Subject: Harvester head for excavator builders

Hello,

We supply attachments to builders of excavators, who sell them under their own names for thinning and harvesting. We need a single-grip forestry harvester head: it grips a standing tree, fells it, strips the branches, measures the stem and cuts it to length. We expect to take 120 a year and can pay about €36,000 each.

It must work on stems of 80 to 350 mm, cut flared butts up to 450 mm, and handle trees of 400 kg. We want 15 kN of feed force, and 4.5 m/s on clean stems. The driver has to set it plumb against an upright tree, tilt it 50° below level on slopes, and turn it half a turn each way. All that hangs from the boom may weigh 900 kg. To turn between standing trees, the head itself, without hoses, should be no longer than 1.45 m.

The boom end takes four M20 bolts at 170 x 120 mm, the long side along the stem. The carrier gives 240 l/min at 25 MPa, a return, a case drain, and 24 V at 10 A with CAN. The cab's stop button cuts the 24 V, and everything must then stop and hold.

Crews carry 0.404 inch saw chain, whose limit is 40 m/s. Guarding against thrown chain will be tested to ISO 11837. Please carry at least 2 litres of chain oil.

The head lives in rain, frost, mud and chips, and gets knocked against trunks daily. Wearing parts must be changeable with hand tools.

We understand that your shop cuts, forms, machines, welds and paints metal, and that you have regular suppliers for castings, forgings, mouldings, heat treatment, plating, electronics and hydraulics.

Regards,
Purchasing, attachments

## Design

**What the tree and the carrier fix**

1. **Hanging load: 36 kN.** I allow 810 kg for head, rotator and link. With a 400 kg tree and a factor of 3 for jerks, 1,210 x 9.81 x 3 = 36 kN. The bought rotator is rated at 50 kN dynamic and 2,200 Nm.

2. **Feed drive: two 468 cm³ wheel motors, without gears.** The largest spike rings have a radius of 195 mm, so 15 kN asks 1,460 Nm of each roller. At 25 MPa that needs about 370 cm³. Speed sets the other limit: 4.5 m/s on a 380 mm ring is 3.8 rev/s, and half of 240 l/min then allows 530 cm³. A motor of 468 cm³ lies between and gives 1,860 Nm. A small fast motor with a reducer could do the same, but adds gears and seals where trunks strike. The motor's own bearings carry the roller.

**Holding and stripping the stem**

3. **Two roller arms hinged along the stem.** One 50 mm cylinder lies across the head between their levers, and a crossed tie rod keeps the stem central. Two cylinders would need more hoses and still the tie. At 21 MPa the cylinder pushes 41 kN. Its lever is shortest, 81 mm, with the arms wide open, which leaves 3.3 kNm on each arm. Port reliefs at 23 MPa let the rollers ride over a swelling.

4. **Rollers of 380 mm, with two top rings of 390 mm.** The top rings reach a 50 mm stem, and the lowest come down near the middle of a 420 mm stem. Along the stem, the largest rings end 24 mm short of the rear knife's blade. Much larger rollers would lengthen the head.

5. **Three moving knives and one fixed.** Two front knives are staggered along the stem so that their tips pass. A rear knife carries the stem near the saw; with front knives alone, the butt would hang on the rollers. The fixed top knife has a radius of 210 mm, half the largest stem. Blades are 10 mm wear steel of 450 HB with a 30° edge. A gusset behind the rear knife's lug takes its thrust into the spine.

**Standing the head up**

6. **Tilt to 103°, not 90°.** The free link lets the frame swing back as the head rises, so the head needs the extra angle to stand plumb.

7. **Two 63 mm tilt cylinders, one inside each leg.** One central cylinder of equal area would need an 89 mm bore, right where the 95 mm hose bundle passes. Each cylinder pushes 78 kN on a 90 mm crank:

| Tilt | Lever | Torque of both |
|---|---|---|
| level | 87 mm | 13.6 kNm |
| 50° down | 28 mm | 4.3 kNm |
| 103° up | 16 mm | 2.5 kNm |

   The empty head is estimated to need 1.7 kNm at 103°. To tilt down, the cylinders pull with 58 kN each, which gives 3.2 kNm at 50° down; the head's need there has to be worked out. From one cylinder's push alone, the 70 mm pin bears on a 25 mm bush seat: 78,000 / (70 x 25) = 45 MPa. The cylinder's 6 mm wall sees 25 x 63 / (2 x 6) = 131 MPa away from its ports. The edges of the port holes see about 2.5 times that, so their fatigue life has to be calculated, and the wall thickened if it falls short. A float valve frees the tilt while the tree falls and while feeding.

**Cutting without throwing chain**

8. **A 640 mm bar swung by rack and gear.** The far side of a 530 mm butt lies 682 mm from the saw's pivot, and the chain reaches 704 mm. A cylinder pinned to a lever would lose a third of its leverage at the ends of a 100° swing; the rack keeps 72 mm throughout. The cylinder pulls in to cut: 603 mm² x 8 MPa x 72 mm = 347 Nm.

9. **A 19 cm³ saw motor drives the sprocket directly.** At 140 l/min it turns 123 times a second. Fourteen teeth of 20.5 mm then give 35 m/s. The carrier's 240 l/min would drive the chain at 60 m/s, so the saw's line needs a pressure-compensated flow regulator set to 140 l/min, which leaves room for the regulator's error.

10. **Chain guarding.** A 6 mm steel roof covers the saw. A 10 mm strap, doubled by a block where the chain leaves the sprocket, lies in the plane of a thrown link.

**Frame, oil and signals**

11. **The frame is welded plate.** A cast frame would need patterns a metre long, paid for by 120 heads a year. Laser-cut S355 needs only programs, and this serves the price. Two 10 mm spine sides carry 20 mm bulkheads, a 12 mm saw wall and a 15 mm front plate. Bolted slide plates of wear steel take the stem's rubbing.

12. **One manifold with standard valve faces.** Three large valves serve rollers and saw, and seven small ones the rest. Spools centre without current and trap the oil, so the stop button also brakes. While feeding, the coils draw 2 x 1.6 + 4 x 1.2 + 0.8 = 8.8 A; sensors and logic add about 0.4 A.

13. **Measuring.** A toothed 200 mm wheel, pressed on the stem by its own cylinder, measures length even when a roller slips. Angle sensors on the front knives' pins give diameter. The computer sits in a sealed aluminium case on rubber mounts.

14. **Hoses.** The main bundle passes outside the rotator, which avoids a rotary oil joint but limits turning to half a turn each way. Acetal plates keep the side hoses off cut edges.

15. **Chain oil.** The tank sits on the saw wall. Its filler sets the level: 126 x 336 x 56.5 mm = 2.4 litres, with air above for the breather.

**Making**

- Frame, arms and tilt frame: laser cut, jig welded, then reamed or bored in line, because welding pulls bores out of line. The bores are masked for paint.
- Hood, tank and covers: S235 sheet, cut and bent.
- Knives: blades cut, rolled and milled at the edge; wear steel is preheated for welding. Tilt legs are cut from quenched and tempered plate too.
- Short pins: 42CrMo4, turned, induction hardened and ground. Arm and knife pins: hardened shafting. Pivot bushes: turned bronze.
- Main cylinders: honed S355 barrels, chromed rods, ductile iron pistons and glands.
- Saw gears: hobbed 42CrMo4. Manifold: machined ductile iron.
- Bought: rotator, link, motors, valves, small cylinders, bar, chain, sensors, bearings, seals and hoses.

**Assembly and service**

1. Weld, finish and paint the frame; press in its bushes; fit the knife sensors.
2. Fit the measuring wheel, then the slide plates below it.
3. Build up the saw on its wall.
4. Shim and pin on rear knife and arms; add motors, rollers and guards.
5. Fit front knives, top knife, the rear knife's cylinder and the saw motor cover.
6. Hang the tilt cylinders on their cranks; fit manifold, valves, computer and hoses.
7. Close the hood, pin on the tilt frame, then add rotator and link.
8. Flush, grease, set pressures and flows, and calibrate.

For service, four bolts hold the hood, and its lid opens the slot that frees it from the hoses. The bar slides back 12 mm for a chain change.

**Check against the order**

| Target | Verdict |
|---|---|
| Stems 80 to 350 mm | met: 50 to 420 mm |
| Butt 450 mm | met: 530 mm |
| Tree 400 kg | rotator suffices; welded frame to be tested |
| Feed 15 kN | motors give 19 kN before friction and back-pressure; these and the grip on bark to be tested |
| Feed 4.5 m/s | 5.1 m/s before leakage; to be tested |
| Plumb, and 50° down | range met: 103° and 60°; torque at both ends to be tested |
| Half a turn each way | missed: the hoses allow it, but nothing stops the driver from going further and tearing the pressure hoses; the rotator needs an angle sensor by which the computer shuts its valve in time, and the hoses enough slack for a heavy tree's run-on; that slack, the sensor's lead past the tilt joint and a further socket on the computer have to be worked out, then tested |
| 900 kg | 810 kg estimated; to be weighed |
| 1.45 m | met: 619 mm behind the tilt axis + 668 mm ahead = 1.29 m |
| Boom end | met: four 22 mm holes for M20 at 170 x 120 mm, the long side along the stem |
| Return, case drain, CAN | met: a hose for each, and a CAN pair in the supply cable |
| 24 V, 10 A | missed in frost: about 9.2 A while feeding, but at -20 °C the switched coils draw 19% more, and 3.2 + 1.19 x 5.6 + 0.4 = 10.3 A; the computer must pulse them down to a holding current, which has to be worked out, then measured; turning or tilting the head at the same time would ask 9.2 + 1.2 = 10.4 A even when warm, so the computer must also block both while feeding or sawing |
| Stop and hold | missed: valves centre, but spools leak, so tilt and knives need load checks like the arms', placed so that the tilt can still float, and the knives port reliefs too; the front knives' valves would then stand about 60 mm too high for the hood, so a higher hood, and the way of the main hoses over it, have to be worked out, then tested |
| Chain 40 m/s | missed: 60 m/s at the carrier's full flow; the regulator would hold it to 35 m/s, but a further 50 mm plate on the saw's valves doesn't fit under the hood, so its place has to be worked out, then tested |
| ISO 11837 | to be tested |
| Chain oil 2 litres | met: 2.4 litres, filled level |
| Rain, frost, mud, knocks | to be tested |
| Wearing parts by hand tools | slide plates, top knife, bar and chain met; moving blades and spike rings missed, as they are welded on; bushes and measuring wheel missed, as they are pressed; so knives, rollers and measuring fork come as whole spares, held by screws and pins, and the bushes with a screw puller, still to be tried |
| €36,000 | not costed; plate frame, shared cylinders and standard valves serve it |

Weak spots still open:

- At full feed speed, oil runs at about 10 m/s in the 16 mm motor hoses, which costs pressure and heat; if the feed falls short, they must grow to 19 mm.
- At the lower tilt stop the lever is only 9 mm, or 1.4 kNm; if that doesn't move the head off it, the stop must come nearer to 50°.
- The saw cuts thicker butts than the knives can embrace, so the head must grip above the flare. Gripped lower, a cut tree could fall free, so the computer must block the saw while the knife sensors read over 420 mm, or show the knives shut in front of the stem. This interlock is still to be programmed and proved.
- Most open plates leave the laser with square edges and need dressing by hand before paint.

The model that follows does not yet have the saw's flow regulator, the rotator's angle sensor and the slack in its hoses, or the load checks for tilt and knives and the knives' port reliefs, with their higher hood. All must be made before its release.

design.py (build123d, millimetres) builds the pieces and their assembly, and ends with product, the parts list, where each made piece names the folder of its shop programs. Its other words: bodies: what moves as one, the first standing still; joins: how the copies of a body hold; joints: a tree, each at 0 in the pose drawn; stops: copies that meet at the end of a range; loops: pins that close a linkage; couples: gears, screws, belts and cables; cables: drawn only; order: each copy with the way it comes from, and how far; show: about six seconds of the product at work; stands: false if it is held, hung or bolted down; mounted: what a wall, door or bench holds; part_of: the larger machine; yearly: how many are made in a year; spec: the ratings, loads, sizes and flows of such a product; drives: what moves each axis; tools: tool points with their payload. Part 1 of 6:

FILE: design.py
"""Single-grip harvester head with rotator and swing link."""

import math
from collections import defaultdict, namedtuple
from functools import cache

from build123d import *


# ---------------------------------------------------------------- sizes
# The head's sizes count from the middle of the tilt axis; x runs along the stem to the top knife. "Near" is -y.
TILT_HEIGHT = 750
LEAD_IN = 1
STEM_D, STEM_TOP, STEM_X = 210, -412, (-496, 1250)
LARGEST_CUT = 530  # a flared butt; knives and rollers open for a stem of 420

# Pivots: H7 holes, the play comes off the pin
PLAY, PRESS, SLOT_PLAY = 0.06, 0.07, 0.3
BUSH_PRESS, BUSH_CLOSES = 0.09, 0.07  # a bush's bore closes by so much as it is pressed in
TILT_PIN_D, PIVOT_D, PIN_D, CRANK_PIN_D = 70, 40, 25, 30
BUSH_D, BUSH_L, BUSH_RIM, BUSH_GREASE_Z, THRUST = 46, 20, 4.7, 8, 5
Bush = namedtuple("Bush", "bore seat length rim")
PIVOT_BUSH, TILT_BUSH = Bush(PIVOT_D, BUSH_D, BUSH_L, 58), Bush(TILT_PIN_D, 78, 25, 90)
SHIM, TILT_SHIM = (50, 2), (90, 3)  # DIN 988: diameter, and a pack that is made up at assembly to leave 0.3 a side
PIN_SHOULDER, PIN_HEAD, END_PLAY = 3.5, 3.5, 0.6
Clip = namedtuple("Clip", "groove_d groove thickness outer edge")
CLIPS = {25: Clip(23.9, 1.3, 1.2, 31, 3), 30: Clip(28.6, 1.6, 1.5, 36, 3), 60: Clip(57, 2.15, 2, 68, 4.5), 70: Clip(67, 2.65, 2.5, 80, 4.5)}  # DIN 471
PIN_WASHER = (90, 3.5)  # DIN 988 support ring, 70
FLAG_T, FLAG_R, FLAG_SCREW, FLAG_HEAD_D, FLAG_HEAD = 10, 46, 56, 55, 12
CAP_D, CAP_T = 56, 8
TUBE_D, LUG_T, LUG_R, LUG_GAP, BOSS_L, BOSS_WALL = 60, 15, 27, 66, 30, 12.5
TIE_R, TIE_T, TIE_GAP, ARM_TIE_GAP, TIE_BUSH_D = 60, 15, 17, 27, 32  # DIN 1498 bushes
Tie = namedtuple("Tie", "width eye thickness")
ARM_TIE_ROD, KNIFE_TIE_ROD = Tie(width=32, eye=27, thickness=25), Tie(width=32, eye=26, thickness=TIE_T)
LEVER_HUB_R, LEVER_WRAP = 42, (-160, 62)  # an arm's levers reach so far round its tube
TIE_GRIP, ARM_TIE_GRIP, LUG_GRIP, CRANK_GRIP, LONG_GRIP = TIE_GAP + 2 * LUG_T, ARM_TIE_GAP + 2 * LUG_T, LUG_GAP + 2 * LUG_T, 106, 131
BUSH_GROOVE, RELIEF = (1, 3), (3, 1.2)  # grease groove: depth, width; thread relief: width, depth

# Cylinders; at 25 MPa a 50 mm bore pushes 49 kN, a 63 mm bore 78 kN. dead: shut length less the stroke
Ram = namedtuple("Ram", "bore barrel rod rod_thread gland_thread flats base_chamfer eye eye_bore eye_flat dead stroke")
LONG_RAM = Ram(bore=50, barrel=62, rod=28, rod_thread=20, gland_thread=54, flats=27, base_chamfer=9, eye=50, eye_bore=28, eye_flat=20, dead=160, stroke=155)
TILT_RAM = Ram(bore=63, barrel=75, rod=32, rod_thread=24, gland_thread=68, flats=36, base_chamfer=9, eye=60, eye_bore=34, eye_flat=25, dead=166, stroke=180)
SHORT_RAM = LONG_RAM._replace(stroke=85)
EYE_W, BASE_T, BASE_SPIGOT, CROWN_L, FLATS_L, PISTON_L, ROD_THREAD_L = 64, 12, 6, 14, 12, 24, 22
PISTON_Z = BASE_SPIGOT + CROWN_L
GLAND_NOSE, GLAND_SPIGOT, GLAND_THREAD_L, GLAND_RIM, FINE_PITCH = 12, 14, 18, 6, 1.5
CORD, BACK_UP_T, SEAL_GROOVE, GLAND_SEAL_Z = 3.5, 1.4, (2.8, 6.2), 17.5  # O-ring, squeezed 20%, with a back-up ring on its dry side; groove to ISO 3601-2: depth, width
PISTON_GROOVE = (5.5, 4.2)  # ISO 7425-1
ROD_GROOVE, ROD_SEAL_Z = (4, 6.3), 34  # ISO 5597
WIPER = 5  # ISO 6195 type B, as deep as high
SQUEEZE = 0.6
ARM_STOPS = (27, 7)  # what the arms' piston takes off the stroke, open and shut
PORT_Z, PORT_D, PORT_HIGH, PORT_LONG = 11, 6, 12, 26
KNIFE_PORT_ANGLE = 30  # the front knives' ports are turned up, so that the hose passes over the open knife's lever
GLAND_L = GLAND_NOSE + GLAND_SPIGOT + GLAND_THREAD_L

# Main frame
WALL_X, WALL_T = -430, 12
REAR_X, MID_X, BULKHEAD_T = -180, 250, 20
FRONT_X, FRONT_T = 555, 15
WALL_IN, TOP_X = WALL_X + WALL_T, FRONT_X + FRONT_T
SPINE_Y, SPINE_T, SLIDE_T, SLIDE_W, DECK_Z, SHELF_Z, LAP_Z = 55, 10, 10, 100, -58, -120, -230
BELLY_Z, SPINE_FACE = STEM_TOP + SLIDE_T, -SPINE_Y - SPINE_T
REAR_BELLY, FRONT_BELLY, SLIDE_JOINT = (WALL_IN, -160), (190, FRONT_X), 240
SLIDE_SCREWS = (-385, -300, -215, 215, 300, 410, 520)
SPINE_TOP = [(FRONT_X, -152), (530, SHELF_Z), (310, SHELF_Z, 20), (285, DECK_Z), (-262, DECK_Z), (-272, -125, 15), (WALL_IN, -125)]
SPINE_WINDOWS = [(-95, 20, -155, 0), (120, 157, -250, -140), (362, 478, -295, -183), (303, 338, -355, -240), (-395, -335, -350, -175), (-255, -205, -350, -150), (-85, 5, -365, -215), (35, 105, -330, -180)]
BLADE_NOTCHES, NOTCH_Z, BELLY_NECK, SLIDE_NECK = {-1: (292, 420), 1: (407, 523)}, -328, 30, 24  # where the shut knives pass
CLAMP_X, CLAMP_Z, CLAMP, CLAMP_PITCH = {-1: (-108, 190), 1: (190,)}, -275, (30, 36, 27), 20  # DIN 3015-3
REAR_HALF = [(170, DECK_Z, 10), (185, -23), (291, -23), (291, -135, 30), (280, -235, 60), (205, BELLY_Z, 50)]
MID_HALF = [(150, DECK_Z, 10), (163, -114), (187, -114), (187, -92), (291, -92), (291, -165, 30), (275, -265, 60), (235, -345, 45), (75, BELLY_Z)]
FRONT_HALF = [(184, -150), (270, -178, 15), (270, -235, 30), (238, -340, 40), (135, -350, 30), (128, -460, 6)]
REAR_WINDOW = [(82, -100, 20), (170, -100, 20), (170, -240, 30), (130, -300, 20), (82, -300, 20)]
MID_WINDOW = [(82, -160, 20), (150, -160, 20), (150, -250, 30), (125, -300, 20), (82, -300, 15)]
PIN_WAY_D, TRIM_T = 42, 2
SHOULDER_Z = 90  # once the buffers are squeezed the legs land on the saw wall's shoulders, a degree short of the cranks' dead centre
WALL_OUTLINE = [(-572, -592, 15), (-572, -340, 15), (-335, -150, 20), (-335, SHOULDER_Z, 10), (-200, SHOULDER_Z, 10), (-180, 97), (180, 97), (200, SHOULDER_Z, 10), (335, SHOULDER_Z, 10), (335, -592, 15)]
WALL_WINDOWS = [(-130, -120, 80), (130, -120, 80), (215, -230, 120)]
TOP_LUG = [(SPINE_FACE, -130), (-175, -130, 20), (-205, -23, 15), (-290, -23), (-290, -130), (-190, -190, 30), (SPINE_FACE, -240)]
KNIFE_LUG_X, KNIFE_LUG = -315, [(SPINE_FACE, -250), (-213, -320, 35), (-213, -393, 35), (SPINE_FACE, -393)]
LUG_GUSSET_Y, LUG_GUSSET_Z, LUG_GUSSET_NOSE = -175, -390, 10  # the gusset takes the rear knife's thrust from its lug into the spine
STRAP_X, STRAP_W, STRAP_T, STRAP_TOP, HOOD_BOLT_Z = (-226, 97), 50, 10, 46, (-4, 28)
SHELF_T = 8
RAIL_Y, RAIL_Z, RAIL_SLOPE, RAIL_T = 268, -140, 8, 6
RAIL_ARCH = [(555, -232), (543, -232), (530, -203, 20), (312, -198, 30), (290, -257), (270, -257)]

# Tilt
TILT_RANGE = (-60, 103)  # the link swings back as the head rises, so it takes 103 to stand plumb
BRACKET_Y, BRACKET_T, LEG_T = 266, 25, 25
LEG_Y = BRACKET_Y + BRACKET_T + THRUST + TILT_SHIM[1]
CRANK_Y = BRACKET_Y - LUG_GAP
CRANK_R, CRANK_ANGLE, CRANK_EYE_R, TILT_TOP = 90, 159, 33, (-35, 435)
BRACKET_OUTLINE = [(-140, -130), (-160, -130), (-160, -25), (-95, 20), (40, 15), (97, -27, 150), (250, -88), (250, -152)]
BRACKET_UNDERSIDE = [(226, -138, 20), (12, -87, 40), (-14, -62, 15), (-86, -62, 15)]
BRACKET_HUB_R = 56
BRACKET_FIXTURE = [(-125, -70), (205, -100)]  # two holes that take the line boring fixture
DRAW_BOLT_Y, DRAW_BOLT_Z = BRACKET_Y + BRACKET_T / 2, {-1: (-40, -115), 1: (-105, -125)}  # they draw the rear and the middle bulkhead onto the brackets' ends for welding
CRANK_UNDERSIDE = [(175, -100, 30), (110, -76, 30), (5, -62, 15), (-115, -62, 15)]
LEG_OUTLINE = [(-69, 599, 10), (-6, 599, 10), (33, 548, 20), (33, 274, 200), (56, -53, 50), (-38, -53, 50), (-112, 257, 40), (-112, 375, 200), (-88, 569, 20)]
LEG_MID, ARCH_Z, ARCH_R = -35, 522, 36
LEG_SCREWS = [(-55, 572), (-15, 572), (-50, 134), (-20, 134)]
COVER_Z, COVER_T, COVER_FACE, COVER_FOOT, COVER_HIGH = (153, 482), 3, 41, 62, 32
FLANGE_Z, YOKE_T, YOKE_FOOT, YOKE_SHOULDER, YOKE_FLAT = 725, 15, 480, 675, 150
YOKE_WINDOW, YOKE_HOLES = (511, 42, 26), [(45, 596), (45, 554)]
YOKE_RIB_T, YOKE_RIB_X = 12, (-88, 71)
CLEVIS_T, CLEVIS_X, CLEVIS_Z = 12, (YOKE_RIB_X[0] + YOKE_RIB_T, 3), (407, 490)  # arch, gusset and clevis box each cylinder's top into the yoke
CLEVIS_Y = CRANK_Y - CLEVIS_T
LEG_GRIP = LEG_Y + LEG_T - CLEVIS_Y
BUFFER_D, BUFFER_H, BUFFER_STUD, BUFFER_ON_LEG, PAD_T, PAD_HALF = 50, 40, 28, (-112, 336), 10, 35
GUSSET_Y, GUSSET_T = 280, 10
WRAP_HOLE, BLACK_HOLE, WRAP_HOLE_R, BLACK_HOLE_R = (-368, -104), (-320, -88), 38, 22
LIMITER_D, LIMITER_RIM = 12, (18, 2)
HOSE_PLATE_T, HOSE_PLATE_SCREWS = 8, [(x, -52) for x in (-384, -342, -300)]

# Rotator and link
ROTATOR_D, ROTATOR_H, FORK_GAP, FORK_W, LINK_PIN_D, ROTATOR_PLUG_ANGLE = 218, 316, 81, 131, 35, 180
ROTATOR_PCD, ROTATOR_OPENING, ROTATOR_PORTS, ROTATOR_BASE = 130, 90, 44, 66
LINK_L, LINK_W, LINK_EYE_R, LINK_HEEL, FORK_DEPTH, SWING = 170, 80, 38, (45, 10), 42, 45
HANGER, HANGER_T, HANGER_BOLTS, COUPLING = (220, 170), 20, (170, 120), (-250, 0, 1700)

# Roller arms; (p, q) count inward and up from the arm's pivot
ARM_PIVOT, CANT, ARM_RANGE = (-230, -195), 12, (-19, 17.8)
ARM_X = (REAR_X + BULKHEAD_T + THRUST, MID_X - THRUST - SHIM[1])
ARM_TUBE_BORE, ARM_NIPPLE_X = 42, -55
ARM_CYLINDER_X, ARM_LEVER, ARM_LEVER_ANGLE, ARM_TIE_X = -52, 100, 73, 138
ROLLER_X, ROLLER_P, ROLLER_D, SPIKES, SPIKE_H = 45, -137, 380, 30, 20
DRUM_D, DRUM_BORE, DRUM_SEAT, DRUM_Q, RING_T, RING_PLAY = 270, 253, 257, (-437, -288), 10, 0.35  # turned from tube 273 x 10
TOP_RING_D, TOP_RING_Q = 390, (-329, -304)  # these two rings drive stems from 50 mm up
RING_Q = {-1: (-431, -366), 1: (-393, -361)}  # down to the middle of a 420 mm stem; staggered, so that the lowest pass each other when shut
MOTOR_Q, MOTOR_PLATE_T, MOTOR_PLATE_R = -255, 20, 170
MOTOR_PILOT, MOTOR_PCD, MOTOR_FLANGE, MOTOR_L, HUB_PCD, HUB_PILOT, DISC_T = 100, 235, 15, 140, 130, 80, 12
FIXTURE_PCD = 160  # three holes that screw motor plate and roller disc to the mill's table
CHEEK_T, CHEEK_GAP = 20, 290
CHEEK_OUTLINE = [(44, 0), (24, -235), (-172, -235), (-160, -160, 60), (-34, 28)]
WEB_T, WEB_ANGLE, WEB_END, WEB_BOLTS, WEB_BOLT_X = 10, 230, 205, (85, 160), 16
GUARD_R, GUARD_T, GUARD_ANGLE, GUARD_H, GUARD_P, GUARD_Q = 250, 8, 81, 195, -87, -470
GUARD_HOLE_D, GUARD_PITCH, GUARD_ROWS, GUARD_DROP, GUARD_CORNER = 55, 110, (64, 142), 12, 40
RIM_T, RIM_W, EAR_T, EAR_BOLTS = 12, 42, 12, [(-95, -211), (-135, -211)]

# Knives; a blade's edge is a list of (angle round the blade, width)
KNIFE_PIVOT, KNIFE_X, KNIFE_RANGE = (-200, -298), (290, 535 - SHIM[1]), (-33, 41)
KNIFE_CYLINDER_X, KNIFE_LEVER, KNIFE_BOSS_D, KNIFE_BOSS_L = 401, 66, 70, 15
KNIFE_LEVER_ANGLES = {-1: 95, 1: 69}
BLADE_T, EDGE_ANGLE, EDGE_LAND, RIB_T, BACK_T, KNIFE_WEB_T = 10, 30, 1, 15, 6, 10
Knife = namedtuple("Knife", "pivot centre radius top back_centre back_radius rib_end")
FRONT_KNIFE = Knife(KNIFE_PIVOT, (72, -520), 220, 152, (90, -415), 330, 216)
REAR_KNIFE = Knife((-170, -350), (52, -479), 170, 168, (60, -400), 255, 220)
NEAR_BLADE_X, NEAR_EDGE, NEAR_RIB_X = 297, [(0, 118), (118, 80)], 324
FAR_BLADE_X, FAR_EDGE, FAR_RIB_X = 412, [(0, 88), (84, 106)], 444
REAR_BLADE_X, REAR_EDGE = -262, [(0, 88), (102, 54)]
REAR_WEB_T, REAR_WEB_AT_TUBE, REAR_WEB_AT_BLADE = 15, 40, 28  # the web lies behind the back strap and the front lever
KNIFE_TIE_X = NEAR_RIB_X - TIE_GAP / 2
REAR_TUBE_X = (KNIFE_LUG_X + LUG_T + THRUST, REAR_X - THRUST - SHIM[1])
REAR_CYLINDER_X, REAR_TOP, REAR_LEVER, REAR_LEVER_ANGLE, REAR_RANGE = -243, (-245, -52), 68, 177, (-49, 30)
TOP_R, TOP_EDGE, TOP_FLANGE_T, TOP_RIB_T = 210, [(0, 62), (35, 98), (70, 62)], 12, 12
FAR_BLADE_HOLES, TOP_BLADE_HOLES = [(13, 40, 14)], [(TOP_EDGE[1][0] + side * 8, 58, 12) for side in (-1, 1)]  # angle, width, diameter
TOP_BOLTS = [(y, z) for y in (-92, 92) for z in (-398, -370)]
KNIFE_SENSOR_SCREWS, KNIFE_SENSOR_ANGLE = (46, 70), -25  # the sensors shelter behind the middle bulkhead
SENSOR_SCREWS, SENSOR_FOOT, SENSOR_PILOT = 34, 6, 24
MAGNET_D, MAGNET_H, MAGNET_SEAT = 11.9, 8, 12

# Saw; its own frame has x along the bar at home, y down and z out of the wall
SAW_PIVOT, BAR_HOME, BAR_SWING = (-370, -485), 30, 100
MODULE, RING_TEETH, PINION_TEETH, RACK_GAPS, BACKLASH = 4, 36, 17, 14, 0.2
STAND_D, STAND_T, STAND_BORE, STAND_BOLTS, STAND_L = 130, 13, 45, 50, 51
SAW_BEARING, SAW_BEARING_Z = (60, 95, 26), 18  # 3012-2RS
RING_Z, RING_W, RING_LIP_D, RING_NECK_D, RING_PCD, HOLDER_T = 14, 30, 87, 132, 116, 15
PAD_H, BAR_T, BAR_BOLTS, BAR_L, NOSE_R, SPROCKET_R = 15, 6, (85, 117), 640, 36, 45
BAR_TRAVEL, BAR_HOLE_D, BAR_HOLE_Y = 12, 8, 16  # the bar slides so far back for a chain change, and as far out as the chain wears
BAR_TAIL, BAR_MID, BAR_SLOT = SPROCKET_R + BAR_TRAVEL, sum(BAR_BOLTS) / 2, BAR_BOLTS[1] - BAR_BOLTS[0] + 2 * BAR_TRAVEL
BAR_OIL_HOLE, BAR_PIN_HOLE, OIL_GROOVE = (BAR_MID, -BAR_HOLE_Y), (BAR_MID, BAR_HOLE_Y), (8, 2)  # the groove: width, depth
BAR_PAD, TENSION_AT, TENSION_EAR, TENSION_LUG_X, TENSION_LUG_T, TENSION_HALF = (82, 50), (36, 7), (68, 88), 128, 10, 8  # the screw: across the bar, over the holder
SPROCKET_W, SAW_SHAFT_D, CATCHER_T = 16, 20, 4
BAR_Z = RING_Z + RING_W + HOLDER_T + PAD_H
NOSE_X = BAR_TAIL + BAR_L - NOSE_R
RING_R, PINION_R = MODULE * RING_TEETH / 2, MODULE * PINION_TEETH / 2
RACK_H, RACK_X = 25, (-146, 62)
RACK_Y, RACK_Z = -(RING_R - MODULE + RACK_H / 2), RING_Z + RACK_H / 2
GUIDE_L, GUIDE_BACK, GUIDE_H, GUIDE_SCREWS, GUIDE_PLAY = 70, 20, 31, (-22, 22), 0.1
BAR_CYLINDER_X, BAR_CYLINDER_L, BAR_FEET, BAR_FOOT_Y = 190, 210, (205, 385), 32
SWITCH_X, PINION_Z, PINION_W, PINION_FLAT = 125, 20, 14, 0.5
GEAR_CASE = [(189, -58), (153, 22), (41, 86), (-46, 86), (-152, 31), (-152, -40), (-152, -118), (135, -118), (189, -103)]  # the bar cylinder's foot shuts its open end
GEAR_CASE_T, GEAR_LID_Z, GEAR_LID_SCREWS, GEAR_NIPPLE = 3, 40, [(-78, 52), (-85, -52), (120, -104)], (-62, -58)
ROOF_T, ROOF_PATH = 6, [(330, -110), (250, -5), (-150, -5), (-570, -342), (-570, -592)]
ROOF_EDGE, ROOF_FLARE, LIP_T = 510, 10, 5
ROOF_SLOTS, ROOF_SLOT, ROOF_SLOT_PITCH = 7, (66, 32), 72
LIP_INNER = [(-470, -592), (-440, -400, 60), (-110, -150, 60), (300, -150, 20)]
CHIP_WINDOW = [(-452, -412, 22), (-452, -540, 15), (-582, -540, 25), (-560, -412, 45)]
SHOT_STRAP, SHOT_BLOCK, SHOT_T = (-532, -494, -556, -395), (-551, -494, -553, -490), 10
SAW_COVER_T, SAW_COVER_X, SAW_COVER_PATH = 4, -296, [(-400, -325), (-525, -335), (-565, -365), (-572, -475), (-552, -595)]
SAW_COVER_LIP, SAW_COVER_FOOT, LIP_SLOT, LIP_SLOTS = (-602, -606), 359, (24, 7), (11, 25)
TAB_T, TAB_BOLT = 10, 15
STEM_GUIDE_T, STEM_GUIDE_Y, STEM_GUIDE_BOLTS = 10, 305, (-516, -542)

# Tank and hood
TANK_T, TANK_Y, TANK_PATH, FILLER = 4, 168, [(WALL_IN, 10), (-288, 10), (-288, 174), (WALL_IN, 95)], (-382, 84)
NECK_D, NECK_L, PLUG_THREAD, PLUG_PITCH = 38, 10, 27, 2
TANK_OUTLET = (-405, -100)
BREATHER = (150, 150)  # y, z on the front wall: above the oil with the head level and upright
HOOD_T, HOOD_Y, HOOD_LEAN = 3, 175, 20
HOOD_CREASE = [(-279, 185), (564, 22)]
HOOD_CROWN = [(475, 121), (324, 179), (271, 237), (17, 297), (-119, 266)]
HOOD_SKIRT = [(-322, 120, 20), (-322, 40, 20), (-250, -19, 20), (10, -19, 20), (60, -60, 40), (262, -104), (568, -146)]
HOSE_GUIDE_AT, HOSE_GUIDE_R, HOSE_GUIDE_T, HOSE_GUIDE_UP, HOSE_GUIDE_BOLTS = 406, 68, 10, 147, (-17, 17)
ENTRY_X, ENTRY_D, HOOD_LID_W, HOOD_LID_SCREW_Y, CLINCH_D = 206, 104, 152, 64, 8.7  # the hood comes off past its hoses by a slot under a lid

# Manifold, with ISO 4401-03 and ISO 4401-05 faces and ISO 6149 ports
BLOCK_X, BLOCK_HALF, BLOCK_H, BLOCK_BOLT_Y = (-278, 322), 60, 100, 44
BLOCK_Z = DECK_Z + STRAP_T + BLOCK_H
GALLERY_Y, GALLERY_DEPTH, INLET_X, INLET_Y = 20, 76, 203, 22
Face4401 = namedtuple("Face4401", "screws screw grip p t a b hole depths port t_lean shift plate plug")
SMALL_FACE = Face4401([(-15.5, -20.25), (-16.25, 20.25), (16.25, 20.25), (15.5, -20.25)], 5, 42, (10.4, 1.25), (-10.4, 1.25), (0, -7.55), (0, 9.95), 6, (22, 48), 14, (0, 10), 0, (45, 66, 40), (0, 50, 68))
LARGE_FACE = Face4401([(-23, -27), (-23, 27), (23, 27), (23, -27)], 6, 30, (16.7, 0), (-9.5, 23.8), (1.6, -10.3), (1.6, 10.3), 11, (21, 51), 22, (-8, 0), 2.4, (69, 90, 50), (0, 50, 82))
# name, x, face, side of its ports, angle of its elbows from straight down toward +x
STATIONS = [("saw", -239, LARGE_FACE, -1, -45), ("far roller", -165, LARGE_FACE, 1, -70), ("near roller", -94, LARGE_FACE, -1, -70), ("roller arms", -35, SMALL_FACE, 1, 45),
            ("rear knife", 12, SMALL_FACE, -1, 0), ("bar", 59, SMALL_FACE, -1, -10), ("tilt", 106, SMALL_FACE, 1, -60), ("rotator", 153, SMALL_FACE, -1, -60),
            ("wheel", 251, SMALL_FACE, 1, -45), ("front knives", 298, SMALL_FACE, 1, 0)]
STACKS = {"roller arms": ["Relief plate", "Check plate", "Reducing plate"], "tilt": ["Relief plate", "Float plate", "Flow plate"], "rotator": ["Relief plate", "Flow plate"], "bar": ["Flow plate", "Reducing plate"],
          **dict.fromkeys(["saw", "far roller", "near roller"], ["Large relief plate"]), **dict.fromkeys(["rear knife", "front knives", "wheel"], ["Reducing plate"])}  # from the block up to each valve
STRAP_BOLTS, BLOCK_COUNTERBORE = [(-13, BLOCK_BOLT_Y), (13, -BLOCK_BOLT_Y)], (18, 10.5)
BLOCK_BOLTS = [(x + dx, y) for x in STRAP_X for dx, y in STRAP_BOLTS]
TEES, DRAIN_CROSS = [(0, -20), (0, -65)], (-135, -205)
ELBOWS = {14: ((44, 22), 16, 28), 22: ((62, 30), 26, 42)}  # by thread: stand-offs, body, tail

# Measuring wheel
WHEEL_D, WHEEL_T, WHEEL_TEETH, WHEEL_BORE, WHEEL_SLOT = 200, 10, 36, 24, (206, 24)
WHEEL_AT, FORK_PIVOT, FORK_PIN, WHEEL_TOP, FORK_RANGE = (-55, STEM_TOP + WHEEL_D / 2), (150, -345), (70, -305), (70, -140), (-14, 8)  # 50 mm out, 28 in
WHEEL_BEARING, WHEEL_LIP_D, WHEEL_SCREWS, WHEEL_CAP_T, WHEEL_CAP_RECESS = (20, 42, 12), 37, 29, 5, 2  # 6004
FORK_TUBE_D, FORK_TUBE_L, FORK_BUSH = 44, 2 * SPINE_Y - 1, (28, 25)  # ISO 3547: diameter, length

# Head computer
CASE_X, CASE, CASE_WALL, CASE_FLOOR, CASE_EAR = 425, (120, 264, 44), 9, 8, 18
CASE_CORNER, MOUNT_H, LID_T, GASKET_T, GASKET_SET, SPACER_H, BOARD, SOCKET_Z = 9, 15, 3, 2, 1.6, 6, (96, 238, 1.6), 33
BOARD_CHAMFER, HEADER_X = 2, 38
MOUNTS = [(x, y) for x in (-40, 40) for y in (-141, 141)]
LID_SCREWS = [(x, y) for x in (-55, 55) for y in (-125, -46, 46, 125)]
BOARD_SCREWS = [(x, y) for x in (-22, 42) for y in (-114, -46, 46, 114)]
VALVE_SOCKETS = [23 * (k - 4.5) for k in range(10)]
FRONT_SOCKETS = {"bar angle": -97, "bar home": -69, "near knife": -23, "tilt float": 0, "far knife": 23, "length": 69, "supply": 97}

PITCH = {3: 0.5, 4: 0.7, 5: 0.8, 6: 1, 8: 1.25, 10: 1.5, 12: 1.75, 16: 2}
CLEAR = {3: 3.4, 4: 4.5, 5: 5.5, 6: 6.6, 8: 9, 10: 11, 12: 13.5, 16: 17.5}
HEX_HEAD = {8: (13, 5.3), 10: (16, 6.4), 12: (18, 7.5), 16: (24, 10)}
SOCKET_HEAD = {3: (5.5, 2.5), 4: (7, 3), 5: (8.5, 4), 6: (10, 5), 8: (13, 6), 10: (16, 8), 12: (18, 10), 16: (24, 14)}
LOCK_WASHERS, LOCK_T = {10: (10.7, 16.6), 12: (13, 19.5)}, 2  # DIN 25201
SINK_D = 22.4  # ISO 10642, M10
PORT_CONES, PORT_CONE_ANGLE = {14: (15.8, 2.4), 22: (23.8, 2.4), 27: (29.4, 3.1)}, 15  # the O-ring's seat to ISO 6149-1, by thread: mouth, depth

CUT, BOTTOM, TOP = Mode.SUBTRACT, (Align.CENTER, Align.CENTER, Align.MIN), (Align.CENTER, Align.CENTER, Align.MAX)
X, Y, Z = Vector(1, 0, 0), Vector(0, 1, 0), Vector(0, 0, 1)


# ---------------------------------------------------------------- sketch and feature helpers
def polar(radius, angle, centre=(0, 0)):
    return (centre[0] + radius * math.cos(math.radians(angle)), centre[1] + radius * math.sin(math.radians(angle)))


def heading(a, b):
    return math.degrees(math.atan2(b[1] - a[1], b[0] - a[0])) % 360


def tan(angle):
    return math.tan(math.radians(angle))


def spread(centre, radius, other, other_radius):
    """Half the angle over which a circle lies inside another."""
    gap = math.dist(centre, other)
    return math.degrees(math.acos((radius**2 + gap**2 - other_radius**2) / (2 * radius * gap)))


def opposite(point):
    return (-point[0], *point[1:])


def both_halves(half):
    return [*half, *map(opposite, reversed(half))]


def bolt_circle(diameter, count=6, start=30):
    return [polar(diameter / 2, start + 360 * k / count) for k in range(count)]


def axis(point, way, x_dir=None):
    """The place of a piece whose own z points that way."""
    return Plane(origin=point, x_dir=x_dir, z_dir=way).location


def across(x):
    """The place of a plate drawn in (y, z); its thickness runs to +x."""
    return axis((x, 0, 0), X, Y)


def along(y):
    """The place of a plate drawn in (x, z); its thickness runs to -y."""
    return axis((0, y, 0), -Y, X)


class Contour(BaseSketchObject):
    """A polygon. A third number at a corner rounds it, or, if negative, chamfers it."""

    def __init__(self, corners, mode=Mode.ADD):
        points, runs = [Vector(c[0], c[1]) for c in corners], []
        for k, (corner, point) in enumerate(zip(corners, points)):
            size = corner[2] if len(corner) > 2 else 0
            back, on = (points[k - 1] - point).normalized(), (points[(k + 1) % len(points)] - point).normalized()
            half = math.radians(back.get_angle(on)) / 2
            if size > 0:
                leg = size / math.tan(half)
                runs.append([point + back * leg, point + (back + on).normalized() * (size / math.sin(half) - size), point + on * leg])
            else:
                runs.append([point - back * size, point - on * size] if size else [point])
        edges = []
        for run, after in zip(runs, runs[1:] + runs[:1]):
            if len(run) > 1:
                edges.append(Edge.make_three_point_arc(*run) if len(run) == 3 else Edge.make_line(*run))
            if (after[0] - run[-1]).length > 1e-6:
                edges.append(Edge.make_line(run[-1], after[0]))
        face = Face(Wire(edges))
        super().__init__(face if face.normal_at().Z > 0 else -face, mode=mode)


class Patch(Contour):
    """A rectangle by its sides."""

    def __init__(self, x0, x1, y0, y1, corner=0, mode=Mode.ADD):
        super().__init__([(x0, y0, corner), (x1, y0, corner), (x1, y1, corner), (x0, y1, corner)], mode)


class Lobe(BaseSketchObject):
    """Two circles and their outer tangents."""

    def __init__(self, a, a_radius, b, b_radius, mode=Mode.ADD):
        way, side = heading(a, b), math.degrees(math.acos((a_radius - b_radius) / math.dist(a, b)))
        tail = [polar(a_radius, way + turn, a) for turn in (side, 180, -side)]
        nose = [polar(b_radius, way + turn, b) for turn in (-side, 0, side)]
        edges = [Edge.make_three_point_arc(*tail), Edge.make_line(tail[2], nose[0]), Edge.make_three_point_arc(*nose), Edge.make_line(nose[2], tail[0])]
        super().__init__(Face(Wire(edges)), mode=mode)


def holes(points, diameter):
    """Round holes in the sketch in hand."""
    with Locations(*points):
        Circle(diameter / 2, mode=CUT)


def bores(points, diameter, thickness):
    """Fitting holes through the plate in hand, with a lead-in on both faces."""
    r = diameter / 2
    with Locations(*points):
        Cylinder(r, thickness, align=BOTTOM, mode=CUT)
        Cone(r + LEAD_IN, r, LEAD_IN, align=BOTTOM, mode=CUT)
        with Locations((0, 0, thickness)):
            Cone(r, r + LEAD_IN, LEAD_IN, align=TOP, mode=CUT)


def post(point, way, diameter, length, mode=Mode.ADD):
    """A cylinder on the piece in hand."""
    with Locations(axis(point, way)):
        Cylinder(diameter / 2, length, align=BOTTOM, mode=mode)


def section(corners):
    """A half section (radius, z), to revolve."""
    with BuildSketch(Plane.XZ) as half:
        Contour(corners)
    return half.sketch


def sleeve(outer, inner, length):
    """The half section of a tube with broken edges."""
    return section([(inner / 2, 0, -LEAD_IN), (outer / 2, 0), (outer / 2, length), (inner / 2, length, -LEAD_IN)])


def hexagon(across_flats, z=0):
    with BuildSketch(Plane.XY.offset(z)) as outline:
        RegularPolygon(across_flats / 2, 6, major_radius=False)
    return outline.sketch


Drilling = namedtuple("Drilling", "at way d depth thread pitch thread_depth sealed", defaults=(0, 0, 0, False))
DRILL_POINT = 118


def tapped(at, way, thread, depth, pitch=None):
    pitch = pitch or PITCH[thread]
    return Drilling(at, way, round(thread - pitch, 2), depth + 3 * pitch, thread, pitch, depth)


def oil_port(at, way, thread, depth=15, pitch=FINE_PITCH):
    """A port to ISO 6149-1."""
    return tapped(at, way, thread, depth, pitch)._replace(sealed=True)


def port_cone(thread):
    """The seat of a port's O-ring as (radius, depth), from over the face down to the thread."""
    mouth, depth = PORT_CONES[thread]
    foot = mouth / 2 - depth * tan(PORT_CONE_ANGLE)
    return [(mouth / 2 + tan(PORT_CONE_ANGLE), -1), (foot, depth), (thread / 2, depth + foot - thread / 2)]


def nipple_hole(outer, inner, z):
    """A grease nipple's hole through the wall of a tube."""
    wall = (outer - inner) / 2
    return Drilling((outer / 2, 0, z), -X, 5, wall + 5, 6, PITCH[6], wall + 3)


def drill(drillings, point=DRILL_POINT):
    """Drilled and tapped holes in the piece in hand."""
    tools = []
    for h in drillings:
        mouth = [*(port_cone(h.thread) if h.sealed else [(h.thread / 2, -1)]), (h.thread / 2, h.thread_depth), (h.d / 2, h.thread_depth)] if h.thread else [(h.d / 2, -1)]
        half = section([(0, -1), *mouth, (h.d / 2, h.depth), (0, h.depth + h.d / 2 / tan(point / 2))])
        tools.append(axis(h.at, h.way) * Solid.revolve(half.face(), 360, Axis.Z))
    add(tools, mode=CUT)


class Strip:
    """The bends of a sheet whose underside follows a path, with the metal on the path's left.
    knots: (x in the flat, point of the path) at both ends and where each bend starts and ends."""

    def __init__(self, path, thickness, radius):
        self.path, self.thickness, self.radius = path, thickness, radius
        self.k = 0.38 if radius <= thickness else 0.43 if radius <= 3 * thickness else 0.5
        self.knots, self.bends = [(0, path[0])], []
        for before, corner, after in zip(path, path[1:], path[2:]):
            angle = (heading(corner, after) - heading(before, corner) + 180) % 360 - 180
            setback = (radius + thickness * (angle > 0)) * tan(abs(angle) / 2)
            start, end = polar(setback, heading(corner, before), corner), polar(setback, heading(corner, after), corner)
            x0 = self.knots[-1][0] + math.dist(self.knots[-1][1], start)
            x1 = x0 + math.radians(abs(angle)) * (radius + self.k * thickness)
            self.knots += [(x0, start), (x1, end)]
            self.bends.append((x0, x1, angle))
        self.length = self.knots[-1][0] + math.dist(self.knots[-1][1], path[-1])
        self.knots.append((self.length, path[-1]))

    def flat(self, leg, point):
        """Where a point of that leg lies in the flat."""
        x, start = self.knots[2 * leg]
        way = polar(1, heading(*self.path[leg : leg + 2]))
        return x + (point[0] - start[0]) * way[0] + (point[1] - start[1]) * way[1]

    def place(self, leg=0):
        """The flat's place in the path's plane, when it lies on that leg; its y runs against the plane's z."""
        x, start = self.knots[2 * leg]
        return Pos(*start) * Rot(0, 0, heading(*self.path[leg : leg + 2])) * Pos(-x, 0) * Rot(-90, 0, 0)


def fold(blank, strip):
    """The blank, bent on the brake."""
    t, place, solids, start = strip.thickness, Location(), [], -1000

    def between(x0, x1):
        return (blank.face() & Pos((x0 + x1) / 2, 0) * Face.make_rect(x1 - x0, 4000)).faces()

    for x0, x1, angle in [*strip.bends, (4000, 0, 0)]:
        solids += [place * Solid.extrude(face, (0, 0, t)) for face in between(start, x0)]
        if not angle:
            break
        height = strip.radius + t if angle > 0 else -strip.radius
        turned = [Pos(x0, 0, height) * Rot(0, -angle * k / 6, 0) * Pos(-x0, 0, -height) for k in range(7)]
        for zone in between(x0, x1):
            first, last = ([v.Y for v in zone.vertices() if abs(v.X - x) < 1e-4] for x in (x0, x1))
            spans = [[end(first) + (end(last) - end(first)) * k / 6 for end in (min, max)] for k in range(7)]
            wires = [at * Wire.make_polygon([(x0, a, 0), (x0, b, 0), (x0, b, t), (x0, a, t)]) for at, (a, b) in zip(turned, spans)]
            if math.dist(spans[0], spans[-1]) < 1e-4:
                solids.append(place * Solid.revolve(Face(wires[0]), abs(angle), Axis((x0, 0, height), (0, -angle, 0))))
            else:
                solids.append(place * Solid.make_loft(wires))
        place, start = place * turned[-1] * Pos(x0 - x1, 0), x1
    return solids[0].fuse(*solids[1:], tol=1e-4)


def arc_length(angle, radius, thickness):
    return math.radians(angle) * (radius + thickness / 2)


def roll(blank, radius, thickness):
    """The blank, rolled about z from +x onward; its y becomes z."""
    face, middle = blank.face(), radius + thickness / 2
    box = face.bounding_box()
    half = box.max.X / middle / 2

    def seen(edge, distance):
        points = [edge.position_at(k / 24) for k in range(25)]
        points = [Vector(distance, distance * math.tan(p.X / middle - half), p.Y).rotate(Axis.Z, math.degrees(half)) for p in points]
        return Edge.make_spline(points, parameters=list(range(25)))

    def rays(wire):
        return Solid.make_loft([Wire([seen(edge, d) for edge in wire.order_edges()]) for d in (radius * math.cos(half) - 5, middle + thickness)], ruled=True)

    ring = section([(radius, box.min.Y - 2), (radius + thickness, box.min.Y - 2), (radius + thickness, box.max.Y + 2), (radius, box.max.Y + 2)])
    shell = (Rot(0, 0, -2) * Solid.revolve(ring.face(), 2 * math.degrees(half) + 4, Axis.Z)) & rays(face.outer_wire())
    for wire in face.inner_wires():
        shell -= rays(wire)
    return shell


def gear_outline(teeth):
    """Involute teeth, 20 degrees, with a tooth on +x."""
    pitch = MODULE * teeth / 2
    base, root, tip = pitch * math.cos(math.radians(20)), pitch - 1.25 * MODULE, pitch + MODULE

    def half_angle(r):
        lean = math.acos(min(base / r, 1))
        return math.degrees((math.pi * MODULE / 2 - BACKLASH) / (2 * pitch) + tan(20) - math.radians(20) - math.tan(lean) + lean)

    start = max(base, root + 0.4 * MODULE)
    foot = half_angle(start) + math.degrees(0.38 * MODULE / root)
    radii, edges = [start + (tip - start) * (k / 6) ** 1.5 for k in range(7)], []
    for at in (360 * k / teeth for k in range(teeth)):
        for side in (-1, 1):
            edges.append(Edge.make_spline([Vector(polar(r, at + side * half_angle(r))) for r in radii]))
            flank = at + side * half_angle(start)
            edges.append(Edge.make_bezier(polar(start, flank), polar(root + 0.05 * MODULE, flank), polar(root, at + side * foot)))
        edges.append(Edge.make_three_point_arc(*(polar(tip, at + side * half_angle(tip)) for side in (-1, 0, 1))))
        edges.append(Edge.make_three_point_arc(*(polar(root, at + turn) for turn in (foot, 180 / teeth, 360 / teeth - foot))))
    return Face(Wire.combine(edges)[0])


def spiked(diameter, height, count, foot):
    """The corners of a wheel of spikes; foot is a spike's share of the pitch."""
    step, r = 360 / count, diameter / 2
    land = math.degrees(0.75 / r)
    return [polar(radius, step * k + turn) for k in range(count) for radius, turn in ((r - height, -step * foot / 2), (r, -land), (r, land), (r - height, step * foot / 2))]


# ---------------------------------------------------------------- places and bends that several pieces share
CRANK = polar(CRANK_R, CRANK_ANGLE)
ARM_TIE_ANGLE = math.degrees(math.acos(TIE_R / -ARM_PIVOT[0]))
KNIFE_TIE_ANGLE = math.degrees(math.acos(TIE_R / -KNIFE_PIVOT[0]))
ARM_TIE = [polar(TIE_R, ARM_TIE_ANGLE, ARM_PIVOT), opposite(polar(TIE_R, -ARM_TIE_ANGLE, ARM_PIVOT))]
KNIFE_TIE = [polar(TIE_R, -KNIFE_TIE_ANGLE, KNIFE_PIVOT), opposite(polar(TIE_R, KNIFE_TIE_ANGLE, KNIFE_PIVOT))]
PAD_ANGLE = -TILT_RANGE[0]
PAD_AT = polar(BUFFER_ON_LEG[0] - BUFFER_H - PAD_T, PAD_ANGLE, polar(BUFFER_ON_LEG[1], PAD_ANGLE + 90))
TOP_LUG_X = REAR_CYLINDER_X - LUG_GAP / 2 - LUG_T
TOP_CENTRE = (0, STEM_TOP - TOP_R)
CREASE_ANGLE = heading(*HOOD_CREASE)
ENTRY = (ENTRY_X, HOOD_CROWN[3][1] + (ENTRY_X - HOOD_CROWN[3][0]) * tan(heading(*HOOD_CROWN[2:4])))
SAW_FEET = [(x, RACK_Y + side * BAR_FOOT_Y) for x in BAR_FEET for side in (-1, 1)]
PINION_AT = (-RING_R - PINION_R, 0)

STRAP = Strip([(-HOOD_Y, STRAP_TOP), (-HOOD_Y, DECK_Z), (HOOD_Y, DECK_Z), (HOOD_Y, STRAP_TOP)], STRAP_T, 15)
RAIL = Strip([(-186, 32), (-RAIL_Y, 0), (-RAIL_Y, -125)], RAIL_T, 14)
ROOF = Strip(ROOF_PATH, ROOF_T, 14)
SAW_COVER = Strip([*SAW_COVER_PATH, SAW_COVER_LIP], SAW_COVER_T, 6)
STEM_GUIDE = Strip([(WALL_IN, -500), (WALL_IN, -580), (-386, -612), (-386, -670)], STEM_GUIDE_T, 10)
TANK = Strip(TANK_PATH[1:], TANK_T, 6)
HOOD_SIDE = Strip([(-250, 0), (0, 0), polar(250, -HOOD_LEAN)], HOOD_T, 4)
HOOD_TOP = Strip([HOOD_SKIRT[-1], HOOD_CREASE[1], *HOOD_CROWN, HOOD_CREASE[0]], HOOD_T, 4)
HOOD_LID = Strip([HOOD_CREASE[0], HOOD_CROWN[4], HOOD_CROWN[3], ENTRY], HOOD_T, 4)
YOKE = Strip(both_halves([(YOKE_FLAT, FLANGE_Z), (LEG_Y, YOKE_SHOULDER), (LEG_Y, YOKE_FOOT)][::-1]), YOKE_T, 45)
LEG_COVER = Strip([(-COVER_FOOT, -COVER_T / 2 - 0.2), (-COVER_FACE, -COVER_HIGH), (COVER_FACE, -COVER_HIGH), (COVER_FOOT, -COVER_T / 2 - 0.2)], COVER_T, 4)
MOTOR_COVER = Strip([(-285, -232), polar(WEB_END + 10, WEB_ANGLE), polar(50, WEB_ANGLE)], 4, 6)
GEAR_RIMS = {"Lower": Strip(GEAR_CASE[:6], GEAR_CASE_T, 4), "Upper": Strip(GEAR_CASE[5:], GEAR_CASE_T, 4)}


def on_wall(point):
    """A point of the saw's frame as (y, z)."""
    return polar(point[1], BAR_HOME - 90, polar(point[0], BAR_HOME, SAW_PIVOT))


def by_crease(point):
    """A point (x, z) of the hood as (above its crease, along it)."""
    return polar(math.dist(HOOD_CREASE[0], point[:2]), heading(HOOD_CREASE[0], point) - CREASE_ANGLE)[::-1]


def roof_edge(z):
    """How far the saw box reaches to -x at that height."""
    return ROOF_EDGE + (ROOF_PATH[1][1] - z) * tan(ROOF_FLARE)


# ---------------------------------------------------------------- main frame
def spine_side(side):
    with BuildPart() as piece:
        with BuildSketch():
            Contour([(WALL_IN, BELLY_Z), (FRONT_X, BELLY_Z), *SPINE_TOP])
            for window in SPINE_WINDOWS:
                Patch(*window, 15, mode=CUT)
            Patch(*BLADE_NOTCHES[side], STEM_TOP - 10, NOTCH_Z, 8, mode=CUT)
            holes([(x, CLAMP_Z) for x in CLAMP_X[side]], 6)
            for x in (REAR_X, MID_X):
                Patch(x - SLOT_PLAY / 2, x + BULKHEAD_T + SLOT_PLAY / 2, LAP_Z, 0, mode=CUT)
        extrude(amount=SPINE_T)
        bores([FORK_PIVOT, WHEEL_TOP], PIN_D, SPINE_T)
    return piece.part


def make_near_spine_side():
    return spine_side(-1)


def make_far_spine_side():
    return spine_side(1)


def blade_notches(neck, way=1):
    """Notches for the shut knives in the sketch in hand; way is -1 for a plate that lies face down."""
    for side, span in BLADE_NOTCHES.items():
        Patch(*span, side * way * neck, side * way * SLIDE_W, 8, mode=CUT)


def belly(x0, x1):
    with BuildPart() as piece:
        with BuildSketch():
            Patch(x0, x1, -SPINE_Y, SPINE_Y)
            blade_notches(BELLY_NECK)
            holes([(x, 0) for x in SLIDE_SCREWS if x0 < x < x1], 10)
        extrude(amount=SPINE_T)
    return piece.part


def make_rear_belly():
    return belly(*REAR_BELLY)


def make_front_belly():
    return belly(*FRONT_BELLY)


def slide_plate(x0, x1):
    with BuildPart() as piece:
        with BuildSketch():
            Patch(x0, x1, -SLIDE_W / 2, SLIDE_W / 2, 10)
            blade_notches(SLIDE_NECK, -1)
            if x0 < WHEEL_AT[0] < x1:
                with Locations((WHEEL_AT[0], 0)):
                    SlotOverall(*WHEEL_SLOT, mode=CUT)
                holes([(FORK_PIVOT[0], 0)], 20)  # way for the grease gun
        extrude(amount=SLIDE_T)
        with Locations(*[(x, 0, SLIDE_T) for x in SLIDE_SCREWS if x0 < x < x1]):
            CounterSinkHole(CLEAR[10] / 2, SINK_D / 2, counter_sink_angle=90)
    return piece.part


def make_rear_slide_plate():
    return slide_plate(WALL_IN, SLIDE_JOINT - 1)


def make_front_slide_plate():
    return slide_plate(SLIDE_JOINT + 1, FRONT_X)


def bulkhead_outline(half, window):
    with BuildSketch() as outline:
        Contour(both_halves(half))
        Contour(window, mode=CUT)
        Contour([opposite(corner) for corner in window], mode=CUT)
        for y in (SPINE_Y, -SPINE_Y - SPINE_T):
            Patch(y - SLOT_PLAY / 2, y + SPINE_T + SLOT_PLAY / 2, BELLY_Z - 1, LAP_Z, mode=CUT)
        Patch(-SPINE_Y, SPINE_Y, BELLY_Z - 1, LAP_Z, mode=CUT)
    return outline.sketch


def make_rear_bulkhead():
    with BuildPart() as piece:
        extrude(bulkhead_outline(REAR_HALF, REAR_WINDOW), BULKHEAD_T)
        bores([ARM_PIVOT, opposite(ARM_PIVOT), REAR_KNIFE.pivot], PIVOT_D, BULKHEAD_T)
        bores([REAR_TOP], PIN_D, BULKHEAD_T)
        with Locations(polar(FLAG_SCREW, 0, REAR_KNIFE.pivot)):
            Hole(5)
        with Locations(*both_halves([(DRAW_BOLT_Y, z) for z in DRAW_BOLT_Z[-1]])):
            Hole(CLEAR[8] / 2)
    return piece.part


def make_middle_bulkhead():
    with BuildPart() as piece:
        with BuildSketch():
            add(bulkhead_outline(MID_HALF, MID_WINDOW))
            head = PIN_D / 2 + PIN_SHOULDER
            Lobe(KNIFE_TIE[1], head + 1, polar(60, 180, KNIFE_TIE[1]), head + 2, mode=CUT)  # the tie pin goes in here
            screws = [polar(reach, KNIFE_SENSOR_ANGLE, KNIFE_PIVOT) for reach in KNIFE_SENSOR_SCREWS]
            holes(both_halves(screws), 6)
            holes(both_halves([(DRAW_BOLT_Y, z) for z in DRAW_BOLT_Z[1]]), CLEAR[8])
        extrude(amount=BULKHEAD_T)
        bores([ARM_PIVOT, opposite(ARM_PIVOT)], PIVOT_D, BULKHEAD_T)
        with Locations(KNIFE_PIVOT, opposite(KNIFE_PIVOT)):
            Hole((TUBE_D + SLOT_PLAY) / 2)
    return piece.part


def make_front_plate():
    with BuildPart() as piece:
        with BuildSketch():
            Contour(both_halves(FRONT_HALF))
            holes([TOP_CENTRE], 2 * (TOP_R + BLADE_T))
            holes([KNIFE_PIVOT, opposite(KNIFE_PIVOT)], TUBE_D + SLOT_PLAY)
            holes([ARM_PIVOT, opposite(ARM_PIVOT)], PIN_WAY_D)  # way for the arm pins
            holes(TOP_BOLTS, 12)
        extrude(amount=FRONT_T)
    return piece.part


WALL_SCREWS = [on_wall(p) for p in SAW_FEET] + [on_wall((x, RACK_Y - RACK_H / 2 - GUIDE_BACK / 2)) for x in GUIDE_SCREWS]


def make_saw_wall():
    with BuildPart() as piece:
        with BuildSketch():
            Contour(WALL_OUTLINE)
            holes([(0, STEM_TOP - LARGEST_CUT / 2)], LARGEST_CUT + 2 * SLIDE_T)
            for y, z, diameter in WALL_WINDOWS:
                holes([(y, z)], diameter)
            holes([ARM_PIVOT], 36)  # way for the driver
            holes([on_wall(p) for p in bolt_circle(2 * STAND_BOLTS, 4, 0)], CLEAR[12])
            holes(WALL_SCREWS, 8)
            holes([on_wall((x, RACK_Y)) for x in BAR_FEET] + [on_wall(PINION_AT)], SENSOR_PILOT)
            holes([on_wall((PINION_AT[0], side * SENSOR_SCREWS)) for side in (-1, 1)] + [on_wall(p) for p in GEAR_LID_SCREWS], 6)
            holes([on_wall((SWITCH_X, 0))], 18)
            holes([(STEM_GUIDE_Y, z) for z in STEM_GUIDE_BOLTS] + [*TEES, DRAIN_CROSS], 10)
        extrude(amount=WALL_T)
        bores([SAW_PIVOT], SAW_BEARING[0], WALL_T)
    return piece.part


def bracket_outline(underside):
    with BuildSketch() as outline:
        Contour([*BRACKET_OUTLINE, *underside])
        Lobe(CRANK, CRANK_EYE_R, (0, 0), BRACKET_HUB_R)
    return outline.sketch

BRACKET_HOLES = [tapped((x, z, DRAW_BOLT_Y - BRACKET_Y), X * -end, 8, 18) for end, x in ((-1, REAR_X + BULKHEAD_T), (1, MID_X)) for z in DRAW_BOLT_Z[end]]


def make_tilt_bracket(drilled=True):
    with BuildPart() as piece:
        extrude(bracket_outline(BRACKET_UNDERSIDE), BRACKET_T)
        bores([(0, 0)], TILT_BUSH.seat, BRACKET_T)
        bores([CRANK], CRANK_PIN_D, BRACKET_T)
        with Locations(*BRACKET_FIXTURE):
            Hole(CLEAR[6] / 2)
        if drilled:
            drill(BRACKET_HOLES)
    return piece.part


def make_crank_plate():
    with BuildPart() as piece:
        extrude(bracket_outline(CRANK_UNDERSIDE), LUG_T)
        bores([CRANK], CRANK_PIN_D, LUG_T)
    return piece.part


def make_cylinder_lug():
    with BuildPart() as piece:
        with BuildSketch():
            Contour(TOP_LUG)
        extrude(amount=LUG_T)
        bores([REAR_TOP], PIN_D, LUG_T)
    return piece.part


def make_knife_lug():
    with BuildPart() as piece:
        with BuildSketch():
            Contour(KNIFE_LUG)
        extrude(amount=LUG_T)
        bores([REAR_KNIFE.pivot], PIVOT_D, LUG_T)
    return piece.part


def make_lug_gusset():
    tail = WALL_IN + LUG_GUSSET_NOSE
    with BuildPart() as piece:
        with BuildSketch():
            Contour([(KNIFE_LUG_X, SPINE_FACE), (KNIFE_LUG_X, LUG_GUSSET_Y), (KNIFE_LUG_X - LUG_GUSSET_NOSE, LUG_GUSSET_Y), (tail, SPINE_FACE - LUG_GUSSET_NOSE), (tail, SPINE_FACE)])
        extrude(amount=LUG_T)
    return piece.part


def welded_boss(bore, length, drillings=()):
    with BuildPart() as piece:
        revolve(sleeve(bore + 2 * BOSS_WALL, bore, length), Axis.Z)
        if drillings:
            drill(drillings)
    return piece.part


PIN_BOSS_HOLES = [tapped((PIN_D / 2 + BOSS_WALL, 0, BOSS_L / 2), -X, 8, BOSS_WALL + 4)]


def make_pin_boss():
    """Its set screw keeps the pin from turning."""
    return welded_boss(PIN_D, BOSS_L, PIN_BOSS_HOLES)


def make_leg_boss():
    return welded_boss(CRANK_PIN_D, LEG_Y - BRACKET_Y)


KNIFE_BOSS_HOLES = [tapped((KNIFE_BOSS_D / 2, 0, KNIFE_BOSS_L - BUSH_GREASE_Z), -X, 6, 15)]


def make_knife_boss():
    with BuildPart() as piece:
        revolve(section([(BUSH_D / 2, -FRONT_T, -LEAD_IN), (TUBE_D / 2, -FRONT_T, -LEAD_IN), (TUBE_D / 2, 0), (KNIFE_BOSS_D / 2, 0),
                         (KNIFE_BOSS_D / 2, KNIFE_BOSS_L, -LEAD_IN), (BUSH_D / 2, KNIFE_BOSS_L, -LEAD_IN)]), Axis.Z)
        drill(KNIFE_BOSS_HOLES)
    return piece.part


def make_buffer_gusset():
    with BuildPart() as piece:
        with BuildSketch():
            slope = [(x, PAD_AT[1] + (PAD_AT[0] - x) / tan(PAD_ANGLE)) for x in (WALL_IN, TOP_LUG_X)]
            Contour([*slope, (TOP_LUG_X, -128), (-335, -156, 30), (WALL_IN, -165)])
            Lobe(WRAP_HOLE, WRAP_HOLE_R + 1, BLACK_HOLE, BLACK_HOLE_R + 1, mode=CUT)
            holes(HOSE_PLATE_SCREWS, 8)
        extrude(amount=GUSSET_T)
    return piece.part


def make_hose_plate():  # keeps the hoses off the gusset's edge
    with BuildPart() as piece:
        with BuildSketch():
            Contour([(-400, -40, 8), (-288, -40, 8), (-288, -118, 15), (-345, -152, 30), (-413, -152, 40), (-413, -70, 30)])
            Lobe(WRAP_HOLE, WRAP_HOLE_R - 1, BLACK_HOLE, BLACK_HOLE_R, mode=CUT)
            holes(HOSE_PLATE_SCREWS, LIMITER_D + SLOT_PLAY)
        extrude(amount=HOSE_PLATE_T)
    return piece.part


def make_buffer_pad():
    """It lies on the gusset, and reaches up to the saw wall."""
    to_wall = (PAD_AT[0] - WALL_IN) / math.sin(math.radians(PAD_ANGLE))
    with BuildPart() as piece:
        with BuildSketch():
            Contour([(-to_wall, -PAD_HALF), (PAD_HALF, -PAD_HALF, 8), (PAD_HALF, PAD_HALF, 8), (-to_wall, PAD_HALF)])
            holes([(0, 0)], CLEAR[10])
        extrude(amount=PAD_T)
    return piece.part
